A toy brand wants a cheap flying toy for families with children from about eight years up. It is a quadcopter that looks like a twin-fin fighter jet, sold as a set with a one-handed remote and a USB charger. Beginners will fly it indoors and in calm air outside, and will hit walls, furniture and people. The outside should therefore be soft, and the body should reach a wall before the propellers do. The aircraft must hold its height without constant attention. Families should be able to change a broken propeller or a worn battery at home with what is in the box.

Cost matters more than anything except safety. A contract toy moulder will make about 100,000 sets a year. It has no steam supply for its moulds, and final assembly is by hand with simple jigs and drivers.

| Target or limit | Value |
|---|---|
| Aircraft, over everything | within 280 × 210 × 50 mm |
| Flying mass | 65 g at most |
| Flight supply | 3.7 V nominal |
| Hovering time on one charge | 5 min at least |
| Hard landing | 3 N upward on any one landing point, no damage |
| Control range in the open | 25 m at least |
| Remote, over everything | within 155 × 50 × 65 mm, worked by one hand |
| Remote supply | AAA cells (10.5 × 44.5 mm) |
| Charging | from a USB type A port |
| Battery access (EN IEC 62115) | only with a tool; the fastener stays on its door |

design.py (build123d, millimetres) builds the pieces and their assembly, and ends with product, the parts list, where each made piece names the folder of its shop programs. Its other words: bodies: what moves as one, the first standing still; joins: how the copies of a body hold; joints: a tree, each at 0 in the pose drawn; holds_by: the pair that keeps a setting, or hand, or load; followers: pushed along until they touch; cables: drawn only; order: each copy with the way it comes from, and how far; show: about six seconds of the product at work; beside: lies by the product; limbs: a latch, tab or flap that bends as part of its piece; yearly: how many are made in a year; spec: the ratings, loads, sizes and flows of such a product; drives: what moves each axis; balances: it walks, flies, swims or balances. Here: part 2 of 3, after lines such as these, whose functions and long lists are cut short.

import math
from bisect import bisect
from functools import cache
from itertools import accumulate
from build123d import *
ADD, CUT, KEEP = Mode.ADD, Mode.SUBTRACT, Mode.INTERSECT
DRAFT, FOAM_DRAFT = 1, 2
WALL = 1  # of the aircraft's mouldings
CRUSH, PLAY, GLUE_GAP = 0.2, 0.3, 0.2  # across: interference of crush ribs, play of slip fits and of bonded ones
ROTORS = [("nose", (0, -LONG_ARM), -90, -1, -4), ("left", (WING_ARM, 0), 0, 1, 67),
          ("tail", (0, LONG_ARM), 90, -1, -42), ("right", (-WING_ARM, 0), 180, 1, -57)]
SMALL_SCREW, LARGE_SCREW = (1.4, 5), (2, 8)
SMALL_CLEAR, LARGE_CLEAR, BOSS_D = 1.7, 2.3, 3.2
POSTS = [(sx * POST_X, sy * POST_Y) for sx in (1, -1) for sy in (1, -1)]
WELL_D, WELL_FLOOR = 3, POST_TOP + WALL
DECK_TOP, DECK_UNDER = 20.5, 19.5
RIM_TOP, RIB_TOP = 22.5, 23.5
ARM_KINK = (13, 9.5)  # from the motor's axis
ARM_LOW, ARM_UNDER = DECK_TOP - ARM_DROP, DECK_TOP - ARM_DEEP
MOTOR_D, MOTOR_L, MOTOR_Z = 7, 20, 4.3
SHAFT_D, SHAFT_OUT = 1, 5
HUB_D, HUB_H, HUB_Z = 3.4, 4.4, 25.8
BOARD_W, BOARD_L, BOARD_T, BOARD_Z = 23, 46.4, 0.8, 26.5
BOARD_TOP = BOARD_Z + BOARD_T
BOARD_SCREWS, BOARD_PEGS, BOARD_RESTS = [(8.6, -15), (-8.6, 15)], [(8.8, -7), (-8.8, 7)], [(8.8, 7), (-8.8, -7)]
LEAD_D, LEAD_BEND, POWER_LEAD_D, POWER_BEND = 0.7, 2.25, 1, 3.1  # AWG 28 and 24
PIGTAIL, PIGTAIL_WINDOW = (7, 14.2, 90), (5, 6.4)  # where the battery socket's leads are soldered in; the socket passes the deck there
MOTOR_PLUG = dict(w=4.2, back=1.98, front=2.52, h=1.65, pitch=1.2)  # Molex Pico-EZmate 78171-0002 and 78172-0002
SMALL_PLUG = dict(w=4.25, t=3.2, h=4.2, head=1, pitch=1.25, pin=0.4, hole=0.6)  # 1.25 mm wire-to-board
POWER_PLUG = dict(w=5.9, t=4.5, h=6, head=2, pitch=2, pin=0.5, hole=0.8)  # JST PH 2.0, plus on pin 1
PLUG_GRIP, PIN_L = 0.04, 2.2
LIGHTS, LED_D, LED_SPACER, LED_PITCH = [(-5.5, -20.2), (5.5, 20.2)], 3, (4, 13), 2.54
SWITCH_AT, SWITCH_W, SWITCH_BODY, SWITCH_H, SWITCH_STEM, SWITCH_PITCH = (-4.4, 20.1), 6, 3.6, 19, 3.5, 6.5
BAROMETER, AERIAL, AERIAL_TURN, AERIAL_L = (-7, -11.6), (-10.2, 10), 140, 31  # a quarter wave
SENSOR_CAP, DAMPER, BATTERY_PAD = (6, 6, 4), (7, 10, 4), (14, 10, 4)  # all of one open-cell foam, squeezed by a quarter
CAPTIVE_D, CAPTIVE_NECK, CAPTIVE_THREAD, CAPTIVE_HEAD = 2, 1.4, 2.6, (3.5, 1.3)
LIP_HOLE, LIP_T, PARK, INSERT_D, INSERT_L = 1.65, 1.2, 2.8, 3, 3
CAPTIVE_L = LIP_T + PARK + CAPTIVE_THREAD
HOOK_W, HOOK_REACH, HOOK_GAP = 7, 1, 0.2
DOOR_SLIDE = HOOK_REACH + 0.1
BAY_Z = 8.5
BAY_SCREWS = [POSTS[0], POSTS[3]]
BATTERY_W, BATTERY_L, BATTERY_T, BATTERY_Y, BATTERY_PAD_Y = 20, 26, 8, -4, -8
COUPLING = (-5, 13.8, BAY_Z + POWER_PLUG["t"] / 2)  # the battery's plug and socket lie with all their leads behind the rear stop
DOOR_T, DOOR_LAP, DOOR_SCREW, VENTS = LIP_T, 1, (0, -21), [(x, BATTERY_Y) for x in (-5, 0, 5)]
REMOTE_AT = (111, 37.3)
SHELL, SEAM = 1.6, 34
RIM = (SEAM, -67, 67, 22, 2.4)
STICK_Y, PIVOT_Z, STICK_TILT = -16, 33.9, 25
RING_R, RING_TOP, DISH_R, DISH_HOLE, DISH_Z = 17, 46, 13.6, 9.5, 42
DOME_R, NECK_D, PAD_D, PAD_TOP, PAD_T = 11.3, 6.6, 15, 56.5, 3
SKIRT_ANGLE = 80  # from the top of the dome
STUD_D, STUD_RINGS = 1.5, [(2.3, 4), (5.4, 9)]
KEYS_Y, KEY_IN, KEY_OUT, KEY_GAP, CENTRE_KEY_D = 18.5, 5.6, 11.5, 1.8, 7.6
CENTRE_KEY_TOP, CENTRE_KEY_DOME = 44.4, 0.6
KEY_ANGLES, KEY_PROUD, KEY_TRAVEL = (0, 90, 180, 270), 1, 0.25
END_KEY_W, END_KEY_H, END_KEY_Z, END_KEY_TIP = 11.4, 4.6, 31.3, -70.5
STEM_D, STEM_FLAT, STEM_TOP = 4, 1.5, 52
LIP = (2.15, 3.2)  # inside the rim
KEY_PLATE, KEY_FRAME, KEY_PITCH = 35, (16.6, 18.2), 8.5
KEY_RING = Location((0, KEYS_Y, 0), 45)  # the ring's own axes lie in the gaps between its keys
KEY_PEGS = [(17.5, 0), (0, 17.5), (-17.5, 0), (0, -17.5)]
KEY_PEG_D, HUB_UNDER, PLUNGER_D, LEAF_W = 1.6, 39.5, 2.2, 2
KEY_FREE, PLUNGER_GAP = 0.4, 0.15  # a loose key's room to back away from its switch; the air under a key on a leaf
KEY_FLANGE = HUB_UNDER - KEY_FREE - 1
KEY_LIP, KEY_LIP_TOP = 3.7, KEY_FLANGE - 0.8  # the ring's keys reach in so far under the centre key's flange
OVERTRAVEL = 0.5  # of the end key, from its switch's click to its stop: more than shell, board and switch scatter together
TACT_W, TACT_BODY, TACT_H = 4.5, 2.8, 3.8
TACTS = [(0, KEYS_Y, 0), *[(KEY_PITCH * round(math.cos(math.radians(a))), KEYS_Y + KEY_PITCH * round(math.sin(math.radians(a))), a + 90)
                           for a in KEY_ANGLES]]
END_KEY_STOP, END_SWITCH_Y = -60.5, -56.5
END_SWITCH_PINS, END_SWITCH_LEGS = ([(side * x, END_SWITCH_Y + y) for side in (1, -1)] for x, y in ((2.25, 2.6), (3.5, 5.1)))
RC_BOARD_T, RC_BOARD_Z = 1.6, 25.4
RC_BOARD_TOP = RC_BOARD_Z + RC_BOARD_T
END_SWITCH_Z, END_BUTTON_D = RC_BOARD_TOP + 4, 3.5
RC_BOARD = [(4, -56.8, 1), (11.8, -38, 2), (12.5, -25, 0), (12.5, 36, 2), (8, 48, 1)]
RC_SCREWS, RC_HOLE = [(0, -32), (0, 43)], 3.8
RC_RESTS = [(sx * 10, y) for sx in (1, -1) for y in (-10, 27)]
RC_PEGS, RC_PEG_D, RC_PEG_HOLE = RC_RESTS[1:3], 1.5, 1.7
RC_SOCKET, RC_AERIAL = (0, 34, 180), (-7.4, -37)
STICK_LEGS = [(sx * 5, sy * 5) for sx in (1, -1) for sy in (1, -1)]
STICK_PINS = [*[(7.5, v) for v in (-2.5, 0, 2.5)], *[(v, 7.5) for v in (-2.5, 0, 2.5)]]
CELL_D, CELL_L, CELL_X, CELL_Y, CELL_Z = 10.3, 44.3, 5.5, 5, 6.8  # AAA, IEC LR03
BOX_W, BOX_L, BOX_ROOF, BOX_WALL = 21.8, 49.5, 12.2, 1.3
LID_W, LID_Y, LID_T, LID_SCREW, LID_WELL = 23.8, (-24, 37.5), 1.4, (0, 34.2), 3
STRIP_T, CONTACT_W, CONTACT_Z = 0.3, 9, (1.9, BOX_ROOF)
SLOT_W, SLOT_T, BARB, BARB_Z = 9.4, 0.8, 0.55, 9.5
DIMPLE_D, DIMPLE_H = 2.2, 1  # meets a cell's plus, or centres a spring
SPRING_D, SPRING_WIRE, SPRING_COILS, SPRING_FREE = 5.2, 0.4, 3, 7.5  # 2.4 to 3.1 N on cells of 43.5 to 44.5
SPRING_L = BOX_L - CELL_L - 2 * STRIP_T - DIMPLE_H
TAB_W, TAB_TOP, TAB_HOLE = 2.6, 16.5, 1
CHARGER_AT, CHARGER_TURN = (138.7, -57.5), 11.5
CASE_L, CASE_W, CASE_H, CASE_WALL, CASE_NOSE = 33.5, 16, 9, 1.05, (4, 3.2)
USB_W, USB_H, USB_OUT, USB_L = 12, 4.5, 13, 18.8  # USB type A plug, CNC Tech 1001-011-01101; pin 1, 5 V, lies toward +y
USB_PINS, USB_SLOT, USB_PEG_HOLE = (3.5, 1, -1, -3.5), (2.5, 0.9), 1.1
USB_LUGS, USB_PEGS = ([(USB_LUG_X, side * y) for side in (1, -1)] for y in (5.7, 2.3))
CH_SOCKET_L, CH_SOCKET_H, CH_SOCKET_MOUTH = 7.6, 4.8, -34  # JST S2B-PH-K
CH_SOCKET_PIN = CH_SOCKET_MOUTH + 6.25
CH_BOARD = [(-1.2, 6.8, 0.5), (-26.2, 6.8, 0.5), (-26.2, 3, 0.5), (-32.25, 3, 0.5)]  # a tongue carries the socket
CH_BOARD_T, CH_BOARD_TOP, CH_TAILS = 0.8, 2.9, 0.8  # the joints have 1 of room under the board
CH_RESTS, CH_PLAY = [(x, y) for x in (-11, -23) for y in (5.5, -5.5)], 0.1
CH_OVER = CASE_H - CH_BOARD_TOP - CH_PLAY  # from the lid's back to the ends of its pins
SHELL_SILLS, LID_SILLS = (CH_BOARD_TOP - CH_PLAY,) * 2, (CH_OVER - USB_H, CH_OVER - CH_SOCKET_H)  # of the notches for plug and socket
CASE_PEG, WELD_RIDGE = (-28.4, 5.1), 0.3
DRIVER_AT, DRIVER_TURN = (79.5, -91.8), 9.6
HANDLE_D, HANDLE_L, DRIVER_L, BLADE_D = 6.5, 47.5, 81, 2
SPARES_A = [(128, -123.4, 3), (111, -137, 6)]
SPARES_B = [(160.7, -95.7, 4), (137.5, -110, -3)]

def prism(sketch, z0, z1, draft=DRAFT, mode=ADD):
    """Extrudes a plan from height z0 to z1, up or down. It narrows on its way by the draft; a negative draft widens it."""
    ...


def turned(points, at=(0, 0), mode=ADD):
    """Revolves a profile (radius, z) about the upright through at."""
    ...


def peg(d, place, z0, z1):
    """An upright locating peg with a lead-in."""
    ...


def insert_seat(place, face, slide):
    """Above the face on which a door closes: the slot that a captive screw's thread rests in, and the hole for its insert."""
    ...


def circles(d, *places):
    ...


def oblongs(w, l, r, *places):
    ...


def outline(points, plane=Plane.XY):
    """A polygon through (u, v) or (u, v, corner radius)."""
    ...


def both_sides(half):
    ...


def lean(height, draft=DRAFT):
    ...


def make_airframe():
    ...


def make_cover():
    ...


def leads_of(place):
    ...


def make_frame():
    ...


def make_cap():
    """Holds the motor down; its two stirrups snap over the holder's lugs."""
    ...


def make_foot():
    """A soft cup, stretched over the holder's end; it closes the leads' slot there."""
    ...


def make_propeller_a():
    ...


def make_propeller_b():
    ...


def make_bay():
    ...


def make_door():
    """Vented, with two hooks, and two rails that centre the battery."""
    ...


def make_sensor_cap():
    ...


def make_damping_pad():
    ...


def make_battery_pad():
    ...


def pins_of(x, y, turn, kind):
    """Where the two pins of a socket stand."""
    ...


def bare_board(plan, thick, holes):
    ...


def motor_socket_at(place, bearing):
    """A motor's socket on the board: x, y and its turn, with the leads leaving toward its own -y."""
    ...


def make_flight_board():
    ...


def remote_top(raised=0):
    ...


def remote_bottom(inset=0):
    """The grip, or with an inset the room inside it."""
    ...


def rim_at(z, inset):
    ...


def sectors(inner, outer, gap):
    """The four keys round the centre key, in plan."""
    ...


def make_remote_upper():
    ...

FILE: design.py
@cache
def make_remote_lower():
    cells, end = (0, CELL_Y), BOX_L / 2
    lid_l, lid = LID_Y[1] - LID_Y[0], (0, sum(LID_Y) / 2)
    with BuildPart() as guides:  # ribs that carry, guide and stop the end key
        side, y = END_KEY_W / 2 + 0.85, END_KEY_STOP - KEY_FREE - 4
        prism(oblongs(1.3, 8, 0, (side, y), (-side, y)), SEAM - 0.2, 18, -0.6)
        sill = END_KEY_Z - END_KEY_H / 2 - 0.2
        prism(oblongs(1.3, 8, 0, (0, END_KEY_STOP - 2)), sill, 18, -0.6)
        stop, top = END_KEY_STOP + 1 + KEY_TRAVEL + OVERTRAVEL + 0.05, END_KEY_Z + END_KEY_H / 2  # a buttressed wall ends a knock's stroke
        prism(oblongs(2 * RIM[3], 1.2, 0, (0, stop + 0.6)), top, 18, -0.6)
        prism(oblongs(1.3, 6, 0, (side + 0.6, stop + 3.5), (-side - 0.6, stop + 3.5)), top, 18, -0.6)
        prism(oblongs(END_BUTTON_D + 1, 3, 0, (0, stop + 0.6)), sill, SEAM, -DRAFT, CUT)  # clears the switch's button
        add(remote_bottom(SHELL / 2), mode=KEEP)
    with BuildPart() as lip:  # along both sides, it locates the upper shell
        add(remote_bottom(SHELL / 2))
        prism(oblongs(60, 70, 0), SEAM - 7, SEAM - 0.1, 0, KEEP)
        extrude(Face(rim_at(SEAM - 0.2, LIP[0])), amount=1.1, dir=(0, 0, 1))
        add(Solid.make_loft([rim_at(SEAM - 8, LIP[1] + 0.2), rim_at(SEAM + 2, LIP[1])]), mode=CUT)
        prism(oblongs(60, 60, 0), SEAM - 8, SEAM + 2, DRAFT, KEEP)
    with BuildPart() as holders:  # ribs behind which the contacts slide in, and cheeks for their barbs to bite into
        for way in (1, -1):
            y, cheek = CELL_Y + way * (end - SLOT_T - 0.6), CELL_X + SLOT_W / 2
            prism(oblongs(2.4, 1.2, 0, (BOX_W / 2 - 0.5, y), (0.5 - BOX_W / 2, y)), BOX_ROOF, LID_T + 0.5, 0.6)
            prism(oblongs(3.6, 1.2, 0, (0, y)), BOX_ROOF, LID_T + 0.5, 0.6)
            y = CELL_Y + way * (end - 0.4)
            prism(oblongs(1.4, 2, 0, (cheek + 0.7, y), (-cheek - 0.7, y)), BOX_ROOF, LID_T + 0.5, 0.6)
        prism(oblongs(2 * CELL_X - SLOT_W, 2, 0, (0, CELL_Y + end - 0.4)), BOX_ROOF, LID_T + 0.5, 0.6)
    with BuildPart() as lower:
        add(remote_bottom())
        add(remote_bottom(SHELL), mode=CUT)
        add([guides.part, lip.part])
        prism(oblongs(END_KEY_W + 0.4, 10, 0, (0, RIM[1] + 2)), END_KEY_Z - END_KEY_H / 2 - 0.2, SEAM + 1, -0.6, CUT)
        # Cell box, with the seat of its door
        prism(oblongs(LID_W + 3, lid_l + 4.5, 3, (0, lid[1] + 0.9)), 1.2, LID_T + SHELL, 0)
        prism(oblongs(BOX_W + 2 * BOX_WALL, BOX_L + 2 * BOX_WALL, 1.5, cells), BOX_ROOF + BOX_WALL, 1.2, -0.6)
        prism(oblongs(8.4, 8, 2, (0, LID_SCREW[1] + 0.3)), LID_WELL + BOX_WALL, 1.2, -DRAFT)
        prism(oblongs(5.8, 7, 1.5, (0, LID_SCREW[1] - 0.1)), LID_WELL + PARK + INSERT_L, LID_WELL, -0.6)
        for screw in RC_SCREWS:
            turned([(0, 1), (4.05, 1), (3.7, RC_BOARD_Z), (0, RC_BOARD_Z)], screw)
            turned([(0, 0), (2.5, 0), (2.2, RC_BOARD_Z - SHELL), (LARGE_CLEAR / 2, RC_BOARD_Z - SHELL), (LARGE_CLEAR / 2, RC_BOARD_Z),
                    (0, RC_BOARD_Z)], screw, CUT)
        prism(circles(2.6, *RC_RESTS), RC_BOARD_Z, BOX_ROOF + 1, -0.6)
        for place in RC_PEGS:
            peg(RC_PEG_D, place, RC_BOARD_Z, RC_BOARD_TOP + 1)
        prism(oblongs(LID_W + 0.3, lid_l + 1.5, 2, (0, lid[1] + 0.6)), LID_T, 0, -DRAFT, CUT)
        prism(oblongs(5.9, 7.1, 2.9, (0, LID_SCREW[1] + 0.6)), LID_WELL, 0, -DRAFT, CUT)
        prism(oblongs(BOX_W, BOX_L, 0, cells), BOX_ROOF, 0, -0.6, CUT)
        insert_seat(LID_SCREW, LID_WELL, DOOR_SLIDE)
        prism(oblongs(HOOK_W + 0.6, 2.7, 0, (0, LID_Y[0] + 1.2)), 0, 5, -DRAFT, CUT)
        add(holders.part)
        prism(oblongs(TAB_W + PLAY, SLOT_T, 0, *[(sx * CELL_X, CELL_Y + end - SLOT_T / 2) for sx in (1, -1)]), BOX_ROOF, BOX_ROOF + BOX_WALL, 0, CUT)
    return lower.part


def make_cell_door():
    near, hook = LID_Y[0], LID_T + SHELL + HOOK_GAP
    with BuildPart() as door:
        prism(oblongs(LID_W, LID_Y[1] - near, 1.9, (0, sum(LID_Y) / 2)), LID_T, 0, 2)
        prism(circles(5.6, LID_SCREW), LID_T, LID_WELL)
        extrude(outline([(near + 1.2, LID_T), (near, LID_T), (near, hook), (near - HOOK_REACH + 0.3, hook),
                         (near - HOOK_REACH, hook + 0.25), (near - HOOK_REACH, hook + 1.1), (near + 1.15, hook + 1.1)], Plane.YZ),
                amount=HOOK_W / 2, both=True)
        turned([(0, 0), (2, 0), (1.9, LID_WELL - LIP_T), (LIP_HOLE / 2, LID_WELL - LIP_T), (LIP_HOLE / 2, LID_WELL), (0, LID_WELL)], LID_SCREW, CUT)
    return door.part


def make_stick_cap():
    """Thumb pad, neck and domed skirt, about the stick's pivot."""
    top, neck, skirt = PAD_TOP - PIVOT_Z, NECK_D / 2, math.radians(SKIRT_ANGLE)
    under, inner = top - PAD_T, DOME_R - 1.2

    def on(r, x):
        return x, math.sqrt(r * r - x * x)
    hem = DOME_R * math.cos(skirt)
    with BuildPart() as cap:
        with BuildSketch(Plane.XZ):
            with BuildLine():
                RadiusArc(on(DOME_R, neck), (DOME_R * math.sin(skirt), hem), DOME_R)
                Line((DOME_R * math.sin(skirt), hem), on(inner, hem)[::-1])
                RadiusArc((0, inner), on(inner, hem)[::-1], inner)
                Polyline((0, inner), (0, top), (PAD_D / 2 - 1, top))
                RadiusArc((PAD_D / 2 - 1, top), (PAD_D / 2, top - 1), 1)
                Polyline((PAD_D / 2, top - 1), (PAD_D / 2 - 0.6, under + 0.8), (neck, under), on(DOME_R, neck))
            make_face()
        revolve(axis=Axis.Z)
        with BuildSketch(mode=Mode.PRIVATE) as studs:
            for radius, count in STUD_RINGS:
                with PolarLocations(radius, count, 90):
                    Circle(STUD_D / 2)
        prism(studs.sketch, top, top + 0.5, 20)
        seat = STEM_TOP - PIVOT_Z
        prism(stem_section(0.1), seat, 5, -0.6, CUT)
        for turn, flank in ((0, STEM_FLAT), (90, STEM_D / 2), (180, STEM_FLAT), (270, STEM_D / 2)):  # crush ribs grip the stem
            rib = outline(both_sides([(0.08, flank - CRUSH / 2), (0.45, flank + 0.25)])).rotate(Axis.Z, turn)
            prism(rib, seat, seat - 6, 0)
        turned([(0, seat - 6), (STEM_FLAT + 0.1, seat - 6), (STEM_FLAT - CRUSH, seat - 5), (0, seat - 5)], mode=CUT)
        prism(circles(2.5), STEM_TOP - PIVOT_Z, top - SHELL, DRAFT, CUT)
    return cap.part


def stem_section(more=0):
    with BuildSketch(mode=Mode.PRIVATE) as plan:
        Circle((STEM_D + more) / 2)
        Rectangle(2 * STEM_D, 2 * STEM_FLAT + more, mode=KEEP)
    return plan.sketch


@cache
def make_key_ring():
    """Four hollow keys, each on a leaf from a frame, each with a plunger, and a lip that keeps the centre key from dropping out."""
    slope, to_ring = lean(48 - KEY_PLATE, 0.6), KEY_RING.inverse()
    with BuildSketch(mode=Mode.PRIVATE) as plungers:
        with PolarLocations(KEY_PITCH, len(KEY_ANGLES), 45):
            Circle(PLUNGER_D / 2)
    with BuildPart() as hollows:
        turned([(KEY_IN + 1.1, KEY_PLATE), (KEY_OUT - 1.1, KEY_PLATE), (KEY_OUT - 1.3, 48), (KEY_IN + 1.3, 48)])
        add(remote_top(KEY_PROUD - 1.2).moved(to_ring), mode=KEEP)
        for turn in range(0, 180, 45):
            prism(oblongs(30, 1.6 if turn % 90 else KEY_GAP + 2.2, 0).rotate(Axis.Z, turn), KEY_PLATE, 48, -0.6, CUT)
        prism(plungers.sketch, KEY_PLATE, 48, -0.6, CUT)
    with BuildPart() as ring:
        feet, heads = sectors(KEY_IN, KEY_OUT, KEY_GAP), sectors(KEY_IN + slope, KEY_OUT - slope, KEY_GAP + 2 * slope)
        for foot in feet.faces():
            head = heads.faces().sort_by_distance(foot.center())[0]
            loft([foot.moved(Location((0, 0, KEY_PLATE))), head.moved(Location((0, 0, 48)))], ruled=True)
        add(remote_top(KEY_PROUD).moved(to_ring), mode=KEEP)
        add(hollows.part, mode=CUT)
        with BuildSketch(Plane.XY.offset(KEY_PLATE)):
            Circle(KEY_FRAME[1])
            Circle(KEY_FRAME[0], mode=CUT)
            with PolarLocations((KEY_OUT + KEY_FRAME[0]) / 2, len(KEY_ANGLES), 45):
                Rectangle(KEY_FRAME[0] - KEY_OUT + 1, LEAF_W)
            with Locations(*KEY_PEGS):
                Circle(2)
                Circle(KEY_PEG_D / 2, mode=CUT)
        extrude(amount=WALL)
        prism(plungers.sketch, KEY_PLATE, RC_BOARD_TOP + TACT_H + PLUNGER_GAP, 0.6)
        lip = oblongs(KEY_IN + 0.6 - KEY_LIP, 1.2, 0, ((KEY_IN + 0.6 + KEY_LIP) / 2, 0))
        for angle in KEY_ANGLES:
            prism(lip.rotate(Axis.Z, angle + 45), KEY_PLATE, KEY_LIP_TOP)
    return ring.part


def make_centre_key():
    """Domed, so that a finger on a key of the ring passes over its edge."""
    r, flange, edge = CENTRE_KEY_D / 2, KEY_FLANGE, CENTRE_KEY_TOP - CENTRE_KEY_DOME
    roof, foot = edge - 0.9, RC_BOARD_TOP + TACT_H
    with BuildPart() as key:
        with BuildSketch(Plane.XZ):
            with BuildLine():
                Polyline((0, CENTRE_KEY_TOP), (0, foot), (1.2, foot), (1.35, roof), (r - 1.2, roof), (r - 1.1, flange), (r + 0.9, flange),
                         (r + 0.9, flange + 1), (r, flange + 1), (r - 0.1, edge))
                TangentArc((0, CENTRE_KEY_TOP), (r - 0.1, edge), tangent=(1, 0))
            make_face()
        revolve(axis=Axis.Z)
        fillet(key.edges().filter_by(GeomType.CIRCLE).filter_by(lambda e: e.is_closed).sort_by(Axis.Z)[-1], 0.4)
    return key.part


def make_end_key():
    """Built along z, from its flange to its face."""
    length, reach = END_KEY_STOP - END_KEY_TIP, END_SWITCH_Y - END_KEY_STOP - 1
    with BuildPart() as key:
        prism(oblongs(END_KEY_W, END_KEY_H, 1), 0, length, 0.6)
        with BuildSketch(Plane.XZ):
            with Locations((0, length - 20)):
                Circle(20)
        extrude(amount=END_KEY_H, both=True, mode=KEEP)
        prism(oblongs(END_KEY_W + 3, END_KEY_H, END_KEY_H / 2 - 0.1), 0, -1, 0)  # the flange's round ends clear the shell's sloping wall
        prism(oblongs(3.7, END_KEY_H - 2.2, 0.4, (2.7, 0), (-2.7, 0)), -1, length - 1.9, 0.6, CUT)
        prism(oblongs(1.6, 2.4, 0), -1, -reach)
    return key.part


def contact_outline(half, tab):
    """A barb on each edge bites into the remote's shell."""
    low, high = CONTACT_Z
    return both_sides([(half, low, 0.4), (half, BARB_Z - 0.4), (half + BARB, BARB_Z), (half, BARB_Z + 1.5), (half, high, 0.4),
                       *([(TAB_W / 2, high, 0.3), (TAB_W / 2, TAB_TOP, 0.8)] if tab else [])])


def contact(half, dimples, tab):
    """A plate in XY, y being the height in the remote, with dimples toward +z."""
    with BuildPart() as plate:
        prism(outline(contact_outline(half, tab)), 0, STRIP_T, 0)
        if tab:
            prism(circles(TAB_HOLE, (0, TAB_TOP - 1.4)), 0, STRIP_T, 0, CUT)
        for x in dimples:
            for z, mode in ((STRIP_T, ADD), (0, CUT)):
                turned([(0, z), (DIMPLE_D / 2 + DIMPLE_H, z), (DIMPLE_D / 2, z + DIMPLE_H), (0, z + DIMPLE_H)], (x, CELL_Z), mode)
    return plate.part


def make_cell_contact():
    return contact(CONTACT_W / 2, [0], True)


def make_cell_bridge():
    return contact(CELL_X + CONTACT_W / 2, [-CELL_X, CELL_X], False)


def make_cell_spring():
    with BuildPart() as spring:
        turned([(SPRING_D / 2 - SPRING_WIRE, 0), (SPRING_D / 2, 0), (SPRING_D / 2, SPRING_L), (SPRING_D / 2 - SPRING_WIRE, SPRING_L)])
    return spring.part


def make_remote_board():
    stick = [(x, y + STICK_Y) for x, y in STICK_LEGS + STICK_PINS]
    return bare_board(outline(both_sides(RC_BOARD)), RC_BOARD_T,
                      [(RC_HOLE, RC_SCREWS), (1, [*stick, *END_SWITCH_PINS]), (1.3, END_SWITCH_LEGS), (RC_PEG_HOLE, RC_PEGS),
                       (SMALL_PLUG["hole"], [RC_AERIAL, *pins_of(*RC_SOCKET, SMALL_PLUG)])])


# ---------------------------------------------------------------- charger

def case_plan(inset):
    half, (cut_x, cut_y) = CASE_W / 2 - inset, CASE_NOSE
    side = [(-inset, half, 1.3 - inset), (cut_x - CASE_L + 0.35 * inset, half, 3 - inset), (inset - CASE_L, half - cut_y + 0.5 * inset, 2 - inset)]
    return outline([*side, *[(x, -y, r) for x, y, r in side[::-1]]])


def case_half(plug_sill, socket_sill):
    """Half of the case, lying on its back, with a boss each side of the socket and the notches for plug and socket."""
    top, (x, y) = CASE_H / 2, CASE_PEG
    with BuildPart(mode=Mode.PRIVATE) as half:
        prism(case_plan(0), top, 0)
        fillet(half.edges().group_by(Axis.Z)[0], 0.9)
        prism(case_plan(CASE_WALL), top, CASE_WALL, DRAFT, CUT)
        prism(oblongs(3.8, 3.8, 0.8, (x, y + 0.1), (x, -y - 0.1)), top, CASE_WALL - 0.2, -DRAFT)
        prism(oblongs(2 * CASE_WALL + 1, USB_W + PLAY, 0), plug_sill, top, -DRAFT, CUT)
        prism(oblongs(2 * CASE_WALL + 1, POWER_PLUG["w"] + PLAY, 0, (-CASE_L, 0)), socket_sill, top, -DRAFT, CUT)
    return half.part


def make_charger_shell():
    """The lower half: the board lies on four rests, between the end walls."""
    top, (x, y) = CASE_H / 2, CASE_PEG
    with BuildPart() as shell:
        add(case_half(*SHELL_SILLS))
        for side in (1, -1):
            turned([(0, top), (0.85, top), (0.7, top - 0.3), (0.7, top - 2.4), (0, top - 2.4)], (x, side * y), CUT)
        prism(circles(1.6, *CH_RESTS), CASE_WALL, CH_BOARD_TOP - CH_BOARD_T)
    return shell.part


def make_charger_lid():
    """The upper half: pins hold the board down, a rib backs the socket, and the ridges melt in ultrasonic welding."""
    top, (x, y) = CASE_H / 2, CASE_PEG
    with BuildPart() as lid:
        add(case_half(*LID_SILLS))
        prism(circles(1.3, *[(u, v - math.copysign(0.4, v)) for u, v in CH_RESTS]), CH_OVER, CASE_WALL, -0.6)
        prism(oblongs(1.2, 4.4, 0, (CH_SOCKET_MOUTH + CH_SOCKET_L + CH_PLAY + 0.6, 0)), CASE_WALL, top - 0.5)
        for side in (1, -1):
            peg(1.3, (x, side * y), top, top + 2)
            rim = side * (CASE_W - CASE_WALL) / 2
            extrude(outline([(rim - WELD_RIDGE, top), (rim + WELD_RIDGE, top), (rim, top + WELD_RIDGE)], Plane.YZ.offset(x)), amount=-x - 1.5)
    return lid.part


def make_charger_board():
    with BuildSketch() as plan:
        add(outline([*CH_BOARD, *[(x, -y, r) for x, y, r in CH_BOARD[::-1]]]))
        with Locations(*USB_LUGS):
            SlotOverall(*USB_SLOT, mode=CUT)
    return bare_board(plan.sketch, CH_BOARD_T, [(USB_PEG_HOLE, USB_PEGS), (0.75, pins_of(CH_SOCKET_PIN, 0, 90, POWER_PLUG))])


# ---------------------------------------------------------------- bought parts

def screw(d, length):
    head, high = 1.9 * d, 0.83 * d
    with BuildPart() as part:
        turned([(0, -length), (0.1 * d, -length), (d / 2, 0.8 * d - length), (d / 2, 0), (head / 2, 0), (head / 2, 0.58 * high),
                (0.35 * head, high), (0, high)])
        for size in ((1.05 * d, 0.25 * d), (0.25 * d, 1.05 * d)):
            prism(oblongs(*size, 0), high, 0.35 * high, 5, CUT)
    return part.part


def make_door_screw():
    (head, high), r, neck, tip = CAPTIVE_HEAD, CAPTIVE_D / 2, CAPTIVE_NECK / 2, -CAPTIVE_L
    with BuildPart() as part:
        turned([(0, tip), (r - 0.25, tip), (r, tip + 0.25), (r, tip + CAPTIVE_THREAD), (neck, tip + CAPTIVE_THREAD), (neck, 0), (head / 2, 0),
                (head / 2, 0.6), (1.15, high), (0, high)])
        for size in ((2, 0.45), (0.45, 2)):
            prism(oblongs(*size, 0), high, 0.4, 5, CUT)
    return part.part


def make_insert():
    with BuildPart() as insert:
        turned([(CAPTIVE_D / 2, 0), (INSERT_D / 2, 0), (INSERT_D / 2, -INSERT_L), (CAPTIVE_D / 2, -INSERT_L)])
    return insert.part


def make_motor():
    """Steel can with its brush cap, and the fixed magnet on a tube with two sintered bushes."""
    r, bush, top = MOTOR_D / 2, SHAFT_D / 2 + 0.02, MOTOR_L
    with BuildPart() as can:
        turned([(0, 0), (r - 0.2, 0), (r, 0.2), (r, top - 0.2), (r - 0.2, top), (1.1, top), (1.1, top + 0.5), (bush, top + 0.5),
                (bush, top - 1.5), (0.8, top - 1.5), (0.8, 6), (bush, 6), (bush, 4),
                (r - 1.1, 4), (r - 1.1, top - 0.8), (r - 0.4, top - 0.8), (r - 0.4, 1.2), (0, 1.2)])
    return can.part


def make_motor_rotor():
    """Shaft, commutator and the self-supporting copper cup."""
    r, tip, cup = SHAFT_D / 2, MOTOR_L + SHAFT_OUT, MOTOR_D / 2 - 0.55
    with BuildPart() as rotor:
        turned([(0, 1.25), (r, 1.25), (r, 1.6), (0.9, 1.6), (0.9, 3), (cup, 3), (cup, MOTOR_L - 1.5), (cup - 0.4, MOTOR_L - 1.5), (cup - 0.4, 3.9),
                (r, 3.9), (r, tip - 0.1), (r - 0.1, tip), (0, tip)])
    return rotor.part


def motor_plug_plan(more=0):
    """A cut corner keys the plug."""
    w, back, front = (MOTOR_PLUG["w"] + more) / 2 - 0.55, MOTOR_PLUG["back"] - 0.3, 0.5 - MOTOR_PLUG["front"]
    return outline([(w, front), (w, back), (0.6 - w, back), (-w, back - 0.6), (-w, front)])


def make_motor_socket():
    """The plug is pressed down into it with a fingertip; its leads leave toward -y."""
    w, back, front, h, pitch = MOTOR_PLUG.values()
    with BuildPart() as part:
        prism(oblongs(w, back + front, 0, (0, (back - front) / 2)), 0, h - 0.25, 0)
        prism(motor_plug_plan(), 0.25, h, 0, CUT)
        prism(oblongs(pitch + LEAD_D + 0.1, 2, 0, (0, -front)), 0.25, h, 0, CUT)
    return part.part


def make_motor_plug():
    with BuildPart() as part:
        prism(motor_plug_plan(PLUG_GRIP), 0.25, MOTOR_PLUG["h"], 0)
        chamfer(part.edges().group_by(Axis.Z)[0], 0.15)
    return part.part


def plug_nose(kind, more=0):
    """The keyed section by which a plug enters its socket."""
    w, t = (kind["w"] + more) / 2 - 0.5, kind["t"] / 2 - 0.5
    return outline(both_sides([(w, -t), (w, t - 0.4), (0.4, t - 0.4), (0.4, t)]))


def socket(kind):
    """Its pins stand up from z = 0, its mouth looks down."""
    with BuildPart() as part:
        prism(oblongs(kind["w"], kind["t"], 0), 0, -kind["h"], 0)
        prism(plug_nose(kind), -1, -kind["h"], 0, CUT)
        prism(circles(kind["pin"], *pins_of(0, 0, 0, kind)), 0, PIN_L, 0)
    return part.part


def plug(kind):
    with BuildPart() as part:
        prism(plug_nose(kind, PLUG_GRIP), -1, -kind["h"], 0)
        prism(oblongs(kind["w"], kind["t"] - 0.6, 0), -kind["h"], -kind["h"] - kind["head"], 0)
    return part.part


def make_battery():
    with BuildPart() as pouch:
        prism(oblongs(BATTERY_W, BATTERY_L, 0), 0, BATTERY_T, 0)
        fillet(pouch.edges().filter_by(Axis.Y), 2)
    return pouch.part


def make_light():
    """Its spacer stands on the board, at z = 0."""
    (d, long), r = LED_SPACER, LED_D / 2
    with BuildPart() as led:
        turned([(0, 0), (d / 2, 0), (d / 2, long), (1.9, long), (1.9, long + 1), (r, long + 1), (r, long + 5.2, 1.45), (0, long + 5.2)])
        prism(oblongs(0.5, 0.5, 0, *pins_of(0, 0, 0, dict(pitch=LED_PITCH))), 0, -BOARD_T - 0.8, 0)
    return led.part


def make_switch():
    with BuildPart() as body:
        prism(oblongs(SWITCH_W, SWITCH_W, 0.3), 0, SWITCH_BODY, 0)
        prism(oblongs(0.6, 0.7, 0, *pins_of(0, 0, 0, dict(pitch=SWITCH_PITCH))), 1, -BOARD_T - 0.8, 0)
        prism(oblongs(SWITCH_STEM + 0.9, SWITCH_STEM + 0.9, 0), SWITCH_BODY - 1.1 - KEY_TRAVEL, SWITCH_BODY - 0.3, 0, CUT)
        prism(circles(SWITCH_STEM + 0.1), SWITCH_BODY - 0.3, SWITCH_BODY, 0, CUT)
    return body.part


def make_switch_stem():
    with BuildPart() as stem:
        prism(oblongs(SWITCH_STEM + 0.8, SWITCH_STEM + 0.8, 0), SWITCH_BODY - 1.1, SWITCH_BODY - 0.3, 0)
        turned([(0, SWITCH_BODY - 0.3), (SWITCH_STEM / 2, SWITCH_BODY - 0.3), (SWITCH_STEM / 2 - 0.2, SWITCH_H, 0.4), (0, SWITCH_H)])
    return stem.part


def make_joystick():
    """Gimbal housing with its two potentiometers, about the pivot."""
    foot = RC_BOARD_TOP - PIVOT_Z
    with BuildPart() as base:
        prism(oblongs(12, 12, 1), foot, 3.4, 0)
        prism(oblongs(2.4, 8, 0, (7.2, 0)), foot, 2.4, 0)
        prism(oblongs(8, 2.4, 0, (0, 7.2)), foot, 2.4, 0)
        prism(circles(0.8, *STICK_LEGS, *STICK_PINS), foot, foot - RC_BOARD_T - 1, 0)
        Sphere(4.05, mode=CUT)
        Cylinder(0.8, 11.1, rotation=(0, 90, 0), mode=CUT)
        turned([(0, 0), (2.45, 0), (2.45 + lean(4, 30), 4), (0, 4)], mode=CUT)
    return base.part


def make_joystick_yoke():
    with BuildPart() as yoke:
        Sphere(4)
        Box(8, 8, 2, mode=KEEP)
        Cylinder(0.75, 11, rotation=(0, 90, 0))
        Sphere(3.05, mode=CUT)
        Cylinder(0.6, 9, rotation=(90, 0, 0), mode=CUT)
    return yoke.part


def make_joystick_lever():
    with BuildPart() as lever:
        Sphere(3)
        Cylinder(0.55, 7.6, rotation=(90, 0, 0))
        prism(stem_section(), 0, STEM_TOP - PIVOT_Z, 0)
    return lever.part


def make_tact():
    with BuildPart() as body:
        prism(oblongs(TACT_W, TACT_W, 0), 0, TACT_BODY, 0)
        prism(oblongs(8, 0.7, 0, (0, 1.5), (0, -1.5)), 0, 0.3, 0)
        prism(circles(3.3), TACT_BODY - 1.1 - KEY_TRAVEL, TACT_BODY - 0.3, 0, CUT)
        prism(circles(2.5), TACT_BODY - 0.3, TACT_BODY, 0, CUT)
    return body.part


def make_tact_button():
    with BuildPart() as button:
        turned([(0, TACT_BODY - 1.1), (1.6, TACT_BODY - 1.1), (1.6, TACT_BODY - 0.3), (1.2, TACT_BODY - 0.3), (1.2, TACT_H), (0, TACT_H)])
    return button.part


def make_end_button():
    with BuildPart() as button:
        prism(oblongs(END_BUTTON_D + 0.8, END_BUTTON_D + 0.8, 0), TACT_BODY - 1.1, TACT_BODY - 0.3, 0)
        prism(circles(END_BUTTON_D), TACT_BODY - 0.3, TACT_H, 0)
    return button.part


def make_end_switch():
    """A right-angle tactile switch with its bracket, in the remote's frame; its button looks toward -y."""
    with BuildPart() as body:
        prism(oblongs(6, 3.5, 0, (0, END_SWITCH_Y + 1.75)), RC_BOARD_TOP + 1, END_SWITCH_Z + 3, 0)
        prism(oblongs(0.7, 5.8, 0, *[(x - math.copysign(0.15, x), END_SWITCH_Y + 2.9) for x, _ in END_SWITCH_LEGS]),
              RC_BOARD_TOP, END_SWITCH_Z + 1, 0)
        prism(circles(0.7, *END_SWITCH_PINS), RC_BOARD_TOP + 1, RC_BOARD_Z - 1, 0)
        prism(oblongs(0.4, 1, 0, *END_SWITCH_LEGS), RC_BOARD_TOP, RC_BOARD_Z - 1, 0)
        face = Plane((0, END_SWITCH_Y, END_SWITCH_Z), (1, 0, 0), (0, 1, 0))
        extrude(face * circles(END_BUTTON_D + 0.1), amount=0.3, mode=CUT)
        extrude(face.offset(0.3) * oblongs(END_BUTTON_D + 0.9, END_BUTTON_D + 0.9, 0), amount=0.8 + KEY_TRAVEL, mode=CUT)
    return body.part


def make_cell():
    r = CELL_D / 2
    with BuildPart() as cell:
        turned([(0, 0), (r - 0.4, 0), (r, 0.5), (r, CELL_L - 1.7), (r - 0.4, CELL_L - 1.2), (1.85, CELL_L - 1.2), (1.85, CELL_L), (0, CELL_L)])
    return cell.part


def make_usb_plug():
    low, high, back = CH_BOARD_TOP, CH_BOARD_TOP + USB_H, USB_OUT - USB_L
    with BuildPart() as shell:
        prism(oblongs(USB_L, USB_W, 0, (USB_OUT - USB_L / 2, 0)), low, high, 0)
        fillet(shell.edges().filter_by(Axis.X), 0.4)
        prism(oblongs(18, USB_W - 0.6, 0, (USB_OUT, 0)), low + 2.2, high - 0.3, 0, CUT)
        prism(oblongs(2, 2.4, 0, (USB_OUT - 5.5, 3), (USB_OUT - 5.5, -3)), high - 1, high, 0, CUT)
        prism(oblongs(1.6, 1.8, 0, (3.4, 3), (3.4, -3)), high - 0.4, high, 0, CUT)
        prism(oblongs(2.5, 0.5, 0, *[(back - 1.25, y) for y in USB_PINS]), low, low + 0.3, 0)
        prism(oblongs(1.7, 0.3, 0, *USB_LUGS), low + 0.4, low - CH_BOARD_T - CH_TAILS, 0)
        prism(circles(USB_PEG_HOLE - 0.1, *USB_PEGS), low, low - CH_BOARD_T, 0)
    return shell.part


def make_charger_socket():
    """Side entry, its keyway on top; pin 1, plus, lies toward +y."""
    low, mouth = CH_BOARD_TOP, CH_SOCKET_MOUTH
    with BuildPart() as part:
        prism(oblongs(CH_SOCKET_L, POWER_PLUG["w"], 0, (mouth + CH_SOCKET_L / 2, 0)), low, low + CH_SOCKET_H, 0)
        extrude(Plane.YZ.offset(mouth) * Pos(0, low + CH_SOCKET_H / 2) * plug_nose(POWER_PLUG), amount=POWER_PLUG["h"] - 1, dir=(1, 0, 0), mode=CUT)
        prism(circles(POWER_PLUG["pin"], *pins_of(CH_SOCKET_PIN, 0, 90, POWER_PLUG)), low, low - CH_BOARD_T - CH_TAILS, 0)
    return part.part


def make_driver_handle():
    r = HANDLE_D / 2
    with BuildPart() as handle:
        with BuildSketch(Plane.XZ):
            with BuildLine():
                rings = [p for z in (9, 11.5, 14) for p in ((r, z - 0.4), (r - 0.35, z), (r, z + 0.4))]
                Polyline((r - 0.5, HANDLE_L), (BLADE_D / 2, HANDLE_L), (BLADE_D / 2, HANDLE_L - 15), (0, HANDLE_L - 15), (0, 6),
                         (r - 0.4, 6), (r - 0.4, 7.3), (r, 7.5), *rings, (r, 21))
                Spline((r, 21), (r - 0.6, 31), (r, 42), (r - 0.1, HANDLE_L - 1), (r - 0.5, HANDLE_L), tangents=[(0, 1), (-1, 1)])
            make_face()
        revolve(axis=Axis.Z)
        with BuildSketch():
            RegularPolygon(r, 6, major_radius=False, rotation=30)
        extrude(amount=6.8)
    return handle.part


def make_driver_blade():
    with BuildPart() as blade:
        turned([(0, HANDLE_L - 15), (BLADE_D / 2, HANDLE_L - 15), (BLADE_D / 2, DRIVER_L - 1.6), (0.3, DRIVER_L), (0, DRIVER_L)])
        prism(oblongs(1.2, 1.2, 0, *[(sx * 0.8, sy * 0.8) for sx in (1, -1) for sy in (1, -1)]), DRIVER_L, DRIVER_L - 3, 8, CUT)
    return blade.part


# ---------------------------------------------------------------- assembly

def at(place, z=0, turn=0):
    return Location((*place[:2], z), place[2] if len(place) > 2 else turn)


REMOTE, CHARGER = at(REMOTE_AT), at(CHARGER_AT, 0, CHARGER_TURN)
DRIVER = at(DRIVER_AT, HANDLE_D / 2, DRIVER_TURN) * Rot(0, 90, 0)
PIVOT = REMOTE * Location((0, STICK_Y, PIVOT_Z))
UPSIDE_DOWN = Rot(180, 0, 0)
COUPLING_SEAT = Location(Plane(COUPLING, (0, -1, 0), (-1, 0, 0)))  # mouth toward +x, key up, pin 1 toward -y
CELL_SEATS = [REMOTE * Location((side * CELL_X, CELL_Y - side * (BOX_L / 2 - STRIP_T), CELL_Z), (-90 * side, 0, 0)) for side in (1, -1)]

if __name__ == "__main__":
    motor, rotor, cap, foot, prop_a, prop_b = make_motor(), make_motor_rotor(), make_cap(), make_foot(), make_propeller_a(), make_propeller_b()
    small_screw, large_screw, door_screw, insert = screw(*SMALL_SCREW), screw(*LARGE_SCREW), make_door_screw(), make_insert()
    motor_socket, motor_plug, light = make_motor_socket(), make_motor_plug(), make_light()
    tact, key_button, cell, clip, spring = make_tact(), make_tact_button(), make_cell(), make_cell_contact(), make_cell_spring()
    assembly = Compound(children=[
        Location() * make_airframe(),  # Airframe-1
        Location() * make_frame(),  # Cross frame-1

        Location() * make_cover(),  # Top cover-1
        Location() * make_bay(),  # Battery bay-1
        Location() * make_door(),  # Battery door-1
        *[at(place, MOTOR_Z) * motor for _, place, *_ in ROTORS],  # Motor
        *[at(place, MOTOR_Z) * rotor for _, place, *_ in ROTORS],  # Motor rotor
        *[at(place, 0, bearing) * cap for _, place, bearing, *_ in ROTORS],  # Motor cap
        *[at(place) * foot for _, place, *_ in ROTORS],  # Foot
        *[at(place, HUB_Z, angle) * prop_a for _, place, _, sense, angle in ROTORS if sense < 0],  # Propeller A
        *[at(place, HUB_Z, angle) * prop_b for _, place, _, sense, angle in ROTORS if sense > 0],  # Propeller B
        Location((0, 0, BOARD_Z)) * make_flight_board(),  # Flight board-1
        *[at(motor_socket_at(place, bearing), BOARD_TOP) * motor_socket for _, place, bearing, *_ in ROTORS],  # Motor socket
        *[at(motor_socket_at(place, bearing), BOARD_TOP) * motor_plug for _, place, bearing, *_ in ROTORS],  # Motor plug
        COUPLING_SEAT * socket(POWER_PLUG),  # Battery socket-1
        COUPLING_SEAT * plug(POWER_PLUG),  # Battery plug-1
        at(BAROMETER, BOARD_TOP) * make_sensor_cap(),  # Sensor cap-1
        Location((0, 0, RIB_TOP)) * make_damping_pad(),  # Damping pad-1
        Location((0, BATTERY_PAD_Y, DECK_UNDER - BATTERY_PAD[2])) * make_battery_pad(),  # Battery pad-1
        Location((0, BATTERY_Y, BAY_Z)) * make_battery(),  # Battery-1
        *[at(place, BOARD_Z) * UPSIDE_DOWN * light for place in LIGHTS],  # Light
        at(SWITCH_AT, BOARD_Z) * UPSIDE_DOWN * make_switch(),  # Power switch-1
        at(SWITCH_AT, BOARD_Z) * UPSIDE_DOWN * make_switch_stem(),  # Power button-1
        *[at(place, WELL_FLOOR) * small_screw for place in POSTS],  # Small screw
        *[at(place, BOARD_TOP) * small_screw for place in BOARD_SCREWS],  # Small screw
        *[at(place, BAY_Z) * UPSIDE_DOWN * small_screw for place in BAY_SCREWS],  # Small screw
        at(DOOR_SCREW, BAY_Z + PARK + INSERT_L) * insert,  # Door insert-1
        at(DOOR_SCREW, BAY_Z - LIP_T) * UPSIDE_DOWN * door_screw,  # Door screw-1
        REMOTE * make_remote_lower(),  # Remote lower shell-1
        REMOTE * make_remote_upper(),  # Remote upper shell-1
        REMOTE * Location((0, 0, RC_BOARD_Z)) * make_remote_board(),  # Remote board-1
        PIVOT * make_joystick(),  # Joystick-1
        PIVOT * make_joystick_yoke(),  # Joystick yoke-1
        PIVOT * make_joystick_lever(),  # Joystick lever-1
        PIVOT * make_stick_cap(),  # Stick cap-1
        REMOTE * KEY_RING * make_key_ring(),  # Key ring-1
        REMOTE * Location((0, KEYS_Y, 0)) * make_centre_key(),  # Centre key-1
        *[REMOTE * at(place, RC_BOARD_TOP) * tact for place in TACTS],  # Key switch
        *[REMOTE * at(place, RC_BOARD_TOP) * key_button for place in TACTS],  # Key button
        REMOTE * Location((0, END_KEY_STOP, END_KEY_Z), (90, 0, 0)) * make_end_key(),  # End key-1
        REMOTE * make_end_switch(),  # End switch-1
        REMOTE * Location((0, END_SWITCH_Y + TACT_BODY, END_SWITCH_Z), (90, 0, 0)) * make_end_button(),  # End button-1
        *[REMOTE * Location((side * CELL_X, CELL_Y + BOX_L / 2, 0), (90, 0, 0)) * clip for side in (1, -1)],  # Cell contact
        REMOTE * at((0, CELL_Y - BOX_L / 2), 0, 180) * Rot(90, 0, 0) * make_cell_bridge(),  # Cell bridge-1
        *[seat * spring for seat in CELL_SEATS],  # Cell spring
        *[seat * Pos(0, 0, SPRING_L) * cell for seat in CELL_SEATS],  # Cell
        REMOTE * at(RC_SOCKET, RC_BOARD_Z) * socket(SMALL_PLUG),  # Lead socket-1
        REMOTE * at(RC_SOCKET, RC_BOARD_Z) * plug(SMALL_PLUG),  # Lead plug-1
        REMOTE * make_cell_door(),  # Cell door-1
        *[REMOTE * at(place, RC_BOARD_Z - SHELL) * UPSIDE_DOWN * large_screw for place in RC_SCREWS],  # Large screw
        REMOTE * at(LID_SCREW, LID_WELL + PARK + INSERT_L) * insert,  # Door insert-2
        REMOTE * at(LID_SCREW, LID_WELL - LIP_T) * UPSIDE_DOWN * door_screw,  # Door screw-2
        CHARGER * make_charger_shell(),  # Charger shell-1
        CHARGER * Location((0, 0, CASE_H)) * UPSIDE_DOWN * make_charger_lid(),  # Charger lid-1
        CHARGER * Location((0, 0, CH_BOARD_TOP - CH_BOARD_T)) * make_charger_board(),  # Charger board-1
        CHARGER * make_usb_plug(),  # USB plug-1
        CHARGER * make_charger_socket(),  # Charger socket-1
        DRIVER * make_driver_handle(),  # Screwdriver handle-1
        DRIVER * make_driver_blade(),  # Screwdriver blade-1
        *[at(place) * prop_a for place in SPARES_A],  # Propeller A
        *[at(place) * prop_b for place in SPARES_B],  # Propeller B
    ])


# ---------------------------------------------------------------- product

UP, DOWN = [0, 0, 1], [0, 0, -1]
PROPELLERS = ["Propeller A-1", "Propeller B-1", "Propeller A-2", "Propeller B-2"]
SPARES = ["Propeller A-3", "Propeller A-4", "Propeller B-3", "Propeller B-4"]
KEYS = ["left key", "rear key", "right key", "front key"]


def copies(name, first, last):
    return [f"{name}-{k}" for k in range(first, last + 1)]


def in_remote(x, y, z):
    return [x + REMOTE_AT[0], y + REMOTE_AT[1], z]


def lead(d, colour, *way):
    return {"d": d, "finish": f"{colour} plastic", "through": [["airframe", list(p), list(t)] for p, t in way]}


def motor_leads(_, place, bearing, sense, __):
    """From the brush cap, up the holder's slot, along the arm's channel, and in an S of slack through the deck and round the board's edge."""
    reach, turn, bend, plan = math.hypot(*place), Rot(0, 0, bearing), LEAD_BEND, leads_of(place)
    slot, low, high = reach - (MOTOR_D + LEAD_D) / 2, ARM_LOW - 1.6, DECK_UNDER - 0.45
    along = [((slot + 2 * bend, MOTOR_Z), (0, -1)), ((slot + bend, MOTOR_Z - bend), (-1, 0)), ((slot, MOTOR_Z), (0, 1)),
             ((slot, low - bend), (0, 1)), ((slot - bend, low), (-1, 0)),
             ((reach - ARM_KINK[1] + 0.8, low), (-1, 0)), ((reach - ARM_KINK[0] - 2.6, high), (-1, 0)), ((plan["low"], high), (-1, 0)),
             ((plan["low"] - bend, high + bend), (0, 1)), ((plan["low"], high + 2 * bend), (1, 0))]
    over = [((plan["high"], high + 2 * bend), (1, 0)), ((plan["high"] + bend, high + 3 * bend), (0, 1)), ((plan["high"], high + 4 * bend), (-1, 0)),
            ((plan["socket"] + MOTOR_PLUG["front"] - 0.5, high + 4 * bend), (-1, 0))]
    wires = []
    for side, colour in zip((-1, 1), ("red", "blue") if sense < 0 else ("white", "black")):
        across = [side * LEAD_D / 2] * len(along) + [plan["side"] + side * gap / 2 for gap in (LEAD_D, 1, *[MOTOR_PLUG["pitch"]] * 2)]
        wires.append(lead(LEAD_D, colour, *[((turn * Pos(r, y, z)).position, (turn * Pos(u, 0, w)).position)
                                            for ((r, z), (u, w)), y in zip(along + over, across)]))
    return wires


def battery_leads():
    """The battery's leads and the board's pigtail, each about 30 long: they lie in two loops behind the rear stop, and come out with the coupling."""
    (x, y, z), rear, bend, wires = COUPLING, BATTERY_Y + BATTERY_L / 2, POWER_BEND, []
    plug_end, tails, top = x + POWER_PLUG["h"] + POWER_PLUG["head"], x - PIN_L, z + 2 * bend
    for k, ((u, v), colour) in enumerate(zip(pins_of(*PIGTAIL, POWER_PLUG), ("red", "black"))):
        pin, out, apex = y + (k - 0.5) * POWER_PLUG["pitch"], -7 - k * POWER_LEAD_D, plug_end + 3.5
        lane, far_lane = rear + bend + k * POWER_LEAD_D, rear + bend + (k + 2) * POWER_LEAD_D
        wires += [lead(POWER_LEAD_D, colour, ((out, rear, top - 1.4), (0, 1, 0)), ((-3, lane, top), (1, 0, 0)), ((apex, lane, top), (1, 0, 0)),
                       ((apex + bend, (lane + pin) / 2, z + bend), DOWN), ((apex, pin, z), (-1, 0, 0)), ((plug_end, pin, z), (-1, 0, 0))),
                  lead(POWER_LEAD_D, colour, ((u, v, BOARD_Z), DOWN), ((u, far_lane, top + bend), DOWN), ((u - bend, far_lane, top), (-1, 0, 0)),
                       ((tails, far_lane, top), (-1, 0, 0)), ((tails - bend, (far_lane + pin) / 2, z + bend), DOWN), ((tails, pin, z), (1, 0, 0)))]
    return wires


def aerials():
    """Two quarter waves of stiff wire that stand clear of all copper: one out into the foam's pocket, one down into the remote's grip."""
    turn, rest = Location(AERIAL, AERIAL_TURN), AERIAL_L - math.pi / 2 * LEAD_BEND
    out, z, (x, y), drop = (Rot(0, 0, AERIAL_TURN) * Pos(1, 0, -0.08)).position, BOARD_Z - LEAD_BEND, RC_AERIAL, RC_BOARD_Z - 10
    knee = (turn * Pos(LEAD_BEND, 0, z)).position
    return [lead(LEAD_D, "white", ((*AERIAL, BOARD_Z), DOWN), (knee, out), (knee + out * rest, out)),
            lead(LEAD_D, "white", (in_remote(x, y, RC_BOARD_Z), DOWN), (in_remote(x, y, RC_BOARD_Z - drop), DOWN),
                 *[(in_remote(x + LEAD_BEND + run, y - 1.5, RC_BOARD_Z - drop - LEAD_BEND), (1, 0, 0)) for run in (0, rest - drop)])]


def cell_leads():
    """From the contacts' tabs to the plug under the remote's board, by a loop that lets the board be lifted."""
    tab, z, end = CELL_Y + BOX_L / 2 - STRIP_T, TAB_TOP - 1.4, RC_BOARD_Z - SMALL_PLUG["h"] - SMALL_PLUG["head"]
    return [lead(LEAD_D, colour, (in_remote(side * CELL_X, tab, z), (0, -1, 0)), (in_remote(side * CELL_X, tab - 16, z), (0, -1, 0)),
                 (in_remote((side * CELL_X + x) / 2, tab - 16 - abs(side * CELL_X - x) / 2, z), (-side, 0, 0)),
                 (in_remote(x, tab - 16, z), (0, 1, 0)), (in_remote(x, y - end + z, z), (0, 1, 0)), (in_remote(x, y, end), UP))
            for side, (x, y), colour in zip((1, -1), pins_of(*RC_SOCKET, SMALL_PLUG), ("red", "black"))]


def key_limb(name, angle):
    """A key of the ring, which rocks on its leaf."""
    root, turn, reach = KEY_FRAME[0] - 0.8, Rot(0, 0, angle), KEY_OUT + 0.1
    corners = [(Rot(0, 0, angle - 90) * Pos(*p)).position for p in ((0.2, 0.2, RC_BOARD_TOP), (reach, reach, RING_TOP))]
    return {"name": name, "of": "Key ring-1", "box": [[f(v) for v in zip(*corners)] for f in (min, max)],
            "axis": list((turn * Pos(0, -1, 0)).position),
            "at": list((REMOTE * Pos(0, KEYS_Y) * turn * Pos(root, 0, KEY_PLATE + WALL / 2)).position),
            "range": [0, round(math.degrees((PLUNGER_GAP + KEY_TRAVEL) / (root - KEY_PITCH + PLUNGER_D / 2)), 1)]}


def flight():
    """Switch on, take off by the centre key, fly forward, bank left and right, turn left by its key, and land: the rotors follow the remote."""
    steps, turned_by = [{"move": {"power": KEY_TRAVEL}, "seconds": 0.3}, {"light": True, "seconds": 0.2}], [0] * len(ROTORS)
    pressed = key_limb(KEYS[0], 0)["range"][1]
    for hand, speeds in (({"power": 0, "centre key": KEY_TRAVEL}, (4, 4, 4, 4)), ({"centre key": 0, "stick pitch": STICK_TILT}, (3, 4, 5, 4)),
                         ({"stick pitch": 0, "stick roll": STICK_TILT}, (4, 3, 4, 5)), ({"stick roll": -STICK_TILT}, (4, 5, 4, 3)),
                         ({"stick roll": 0, KEYS[0]: pressed}, (5, 3, 5, 3)), ({KEYS[0]: 0, "centre key": KEY_TRAVEL}, (2, 2, 2, 2))):
        turned_by = [angle + 140 * speed for angle, speed in zip(turned_by, speeds)]
        steps.append({"move": {**hand, **{f"{r[0]} rotor": angle for r, angle in zip(ROTORS, turned_by)}}, "seconds": 0.9, "steady": True})
    return [*steps, {"move": {"centre key": 0}, "seconds": 0.2}]


def moulded(folder, material="ABS", finish="black plastic"):
    return {"folder": folder, "material": material, "finish": finish}


def tapping(size):
    return {"bought": "TAPPING {}x{}".format(*size), "finish": "blackened steel"}


MOTOR = "coreless DC motor 720, 3.7 V, 50000 rpm unloaded, 1.45 A"  # two have their brushes set for each sense
POWER_SWITCH, JOYSTICK = "tactile switch 6 x 6 x 19, 2 pins, 2.6 N", "two-axis thumb joystick 10k, spring centred"
TACT, END_TACT = "tactile switch 4.5 x 4.5 x 3.8, 3.2 N", "right-angle tactile switch 6 x 6, 3.2 N"
SCREWDRIVER = "cross-head screwdriver PH0"
PAD = {"material": "foam", "finish": "dark grey foam"}
BOARD = {"material": "FR4", "finish": "green"}
CONTACT = {"material": "brass C260", "finish": "nickel"}

product = {
    "name": "Fighter-jet toy quadcopter",
    "yearly": 100000,
    "balances": True,
    "pieces": {
        "Airframe": moulded("airframe", "foam", "#1c1c1c plastic"),
        "Cross frame": moulded("cross_frame", "PA6"),
        "Top cover": moulded("top_cover"),
        "Battery bay": moulded("battery_bay"),
        "Battery door": moulded("battery_door"),
        "Motor cap": moulded("motor_cap", "PP"),
        "Foot": moulded("foot", "TPE", "black rubber"),
        "Propeller A": moulded("propeller_a", "PP"),
        "Propeller B": moulded("propeller_b", "PP"),
        "Flight board": {"folder": "flight_board", **BOARD},
        "Sensor cap": {"folder": "sensor_cap", **PAD},
        "Damping pad": {"folder": "damping_pad", **PAD},
        "Battery pad": {"folder": "battery_pad", **PAD},
        "Motor": {"bought": MOTOR, "material": "steel", "finish": "nickel", "grams": 2.3},
        "Motor rotor": {"bought": MOTOR, "material": "copper", "finish": "copper", "grams": 0.7},
        "Motor socket": {"bought": "Pico-EZmate socket, 2 pins, 1.2 mm, 2.5 A", "material": "PA6", "finish": "black plastic", "grams": 0.03},
        "Motor plug": {"bought": "Pico-EZmate plug, 2 pins, 1.2 mm, 2.5 A", "material": "PA6", "finish": "white plastic", "grams": 0.03},
        "Lead socket": {"bought": "wire-to-board socket, 2 pins, 1.25 mm", "material": "PA6", "finish": "white plastic", "grams": 0.05},
        "Lead plug": {"bought": "crimp plug, 2 pins, 1.25 mm", "material": "PA6", "finish": "white plastic", "grams": 0.04},
        "Battery socket": {"bought": "PH 2.0 socket, solid pins, 5 A, sleeved on a pigtail",
                           "material": "PA6", "finish": "white plastic", "grams": 0.15},
        "Battery plug": {"bought": "PH 2.0 plug, 2 pins", "material": "PA6", "finish": "white plastic", "grams": 0.1},
        "Battery": {"bought": "lithium-polymer battery 802025, 3.7 V 300 mAh 25C, with protection circuit and thermistor",
                    "finish": "aluminium", "grams": 8.5},
        "Light": {"bought": "leaded 3 mm lamp (LED) on a 13 mm spacer", "material": "PC", "finish": "clear", "grams": 0.22},
        "Power switch": {"bought": POWER_SWITCH, "finish": "nickel", "grams": 0.2},
        "Power button": {"bought": POWER_SWITCH, "finish": "black plastic", "grams": 0.17},
        "Small screw": tapping(SMALL_SCREW),
        "Door insert": {"bought": f"INSERT M{CAPTIVE_D}x{INSERT_L}"},
        "Door screw": {"bought": "captive pan-head screw M2, necked, cross recess PH0", "material": "steel", "finish": "blackened steel", "grams": 0.18,
                       "threads": [{"male": True, "d": CAPTIVE_D, "pitch": 0.4, "from": [0, 0, CAPTIVE_THREAD - CAPTIVE_L], "to": [0, 0, -CAPTIVE_L]}]},
        "Remote lower shell": moulded("remote_lower", finish="#262826 plastic"),
        "Remote upper shell": moulded("remote_upper", finish="#262826 plastic"),
        "Stick cap": moulded("stick_cap"),
        "Key ring": moulded("key_ring"),
        "Centre key": moulded("centre_key"),
        "End key": moulded("end_key"),
        "Cell door": moulded("cell_door", finish="#262826 plastic"),
        "Cell contact": {"folder": "cell_contact", **CONTACT},
        "Cell bridge": {"folder": "cell_bridge", **CONTACT},
        "Cell spring": {"folder": "cell_spring", "material": "spring steel", "finish": "nickel"},
        "Remote board": {"folder": "remote_board", **BOARD},
        "Joystick": {"bought": JOYSTICK, "finish": "nickel", "grams": 2.5},
        "Joystick yoke": {"bought": JOYSTICK, "finish": "white plastic", "grams": 0.1},
        "Joystick lever": {"bought": JOYSTICK, "finish": "black plastic", "grams": 0.5},
        "Key switch": {"bought": TACT, "finish": "nickel", "grams": 0.1},
        "Key button": {"bought": TACT, "finish": "black plastic", "grams": 0.02},
        "End switch": {"bought": END_TACT, "finish": "nickel", "grams": 0.3},
        "End button": {"bought": END_TACT, "finish": "black plastic", "grams": 0.02},
        "Cell": {"bought": "CELL AAA", "grams": 11.2},  # alkaline
        "Large screw": tapping(LARGE_SCREW),
        "Charger shell": moulded("charger_shell", "PC", "#33292c clear"),
        "Charger lid": moulded("charger_lid", "PC", "#33292c clear"),
        "Charger board": {"folder": "charger_board", "material": "FR4", "finish": "red"},
        "USB plug": {"bought": "USB type A plug for boards", "finish": "nickel", "grams": 1.8},
        "Charger socket": {"bought": "PH 2.0 socket, 2 pins, side entry", "material": "PA6", "finish": "white plastic", "grams": 0.2},
        "Screwdriver handle": {"bought": SCREWDRIVER, "material": "PP", "finish": "black plastic", "grams": 1.3},
        "Screwdriver blade": {"bought": SCREWDRIVER, "material": "steel", "finish": "nickel", "grams": 1.2},
    },
    # Remote, charger and spares lie by the aircraft; their fixed pieces count with the first body
    "bodies": {
        "airframe": ["Airframe-1", "Cross frame-1"],
        **{f"{r[0]} rotor": [f"Motor rotor-{k}", prop] for k, (r, prop) in enumerate(zip(ROTORS, PROPELLERS), 1)},
        "power button": ["Power button-1"],
        "yoke": ["Joystick yoke-1"],
        "stick": ["Joystick lever-1", "Stick cap-1"],
        "centre key": ["Centre key-1", "Key button-1"],  # the key only rests on its button
        **{f"{key} button": [f"Key button-{k}"] for k, key in enumerate(KEYS, 2)},
        "end key": ["End key-1"],
        "end button": ["End button-1"],
    },
    "joins": [
        *[[f"Motor-{k}", "Cross frame-1", "press"] for k in range(1, 5)],
        *[[f"Motor cap-{k}", "Cross frame-1", "snap"] for k in range(1, 5)],
        *[[f"Foot-{k}", "Cross frame-1", "press"] for k in range(1, 5)],
        *[[prop, f"Motor rotor-{k}", "press"] for k, prop in enumerate(PROPELLERS, 1)],
        *[[part, "Flight board-1", "solder"] for part in (*copies("Motor socket", 1, 4), "Light-1", "Light-2", "Power switch-1")],
        # Plugs hold by their makers' friction locks, and are pulled by hand
        *[[f"Motor plug-{k}", f"Motor socket-{k}", "press"] for k in range(1, 5)],
        ["Lead plug-1", "Lead socket-1", "press"], ["Battery plug-1", "Battery socket-1", "press"],
        # The inserts are knurled, and melted in with a hot tip
        ["Door insert-1", "Battery bay-1", "press"], ["Door insert-2", "Remote lower shell-1", "press"],
        # The pads are self-adhesive; the sensor cap only in two stripes along its edges, so that its middle lies bare on the barometer's port
        ["Sensor cap-1", "Flight board-1", "glue"], ["Damping pad-1", "Cross frame-1", "glue"], ["Battery pad-1", "Cross frame-1", "glue"],
        *[[part, "Remote board-1", "solder"] for part in ("Joystick-1", "End switch-1", "Lead socket-1", *copies("Key switch", 1, 5))],
        # The plates' barbs bite into the shell's cheeks
        *[[plate, "Remote lower shell-1", "snap"] for plate in ("Cell contact-1", "Cell contact-2", "Cell bridge-1")],
        ["Cell spring-1", "Cell bridge-1", "solder"], ["Cell spring-2", "Cell contact-2", "solder"],
        ["Stick cap-1", "Joystick lever-1", "press"], ["Key ring-1", "Remote upper shell-1", "glue"],
        ["USB plug-1", "Charger board-1", "solder"], ["Charger socket-1", "Charger board-1", "solder"],
        ["Charger lid-1", "Charger shell-1", "weld"],  # ultrasonic
    ],
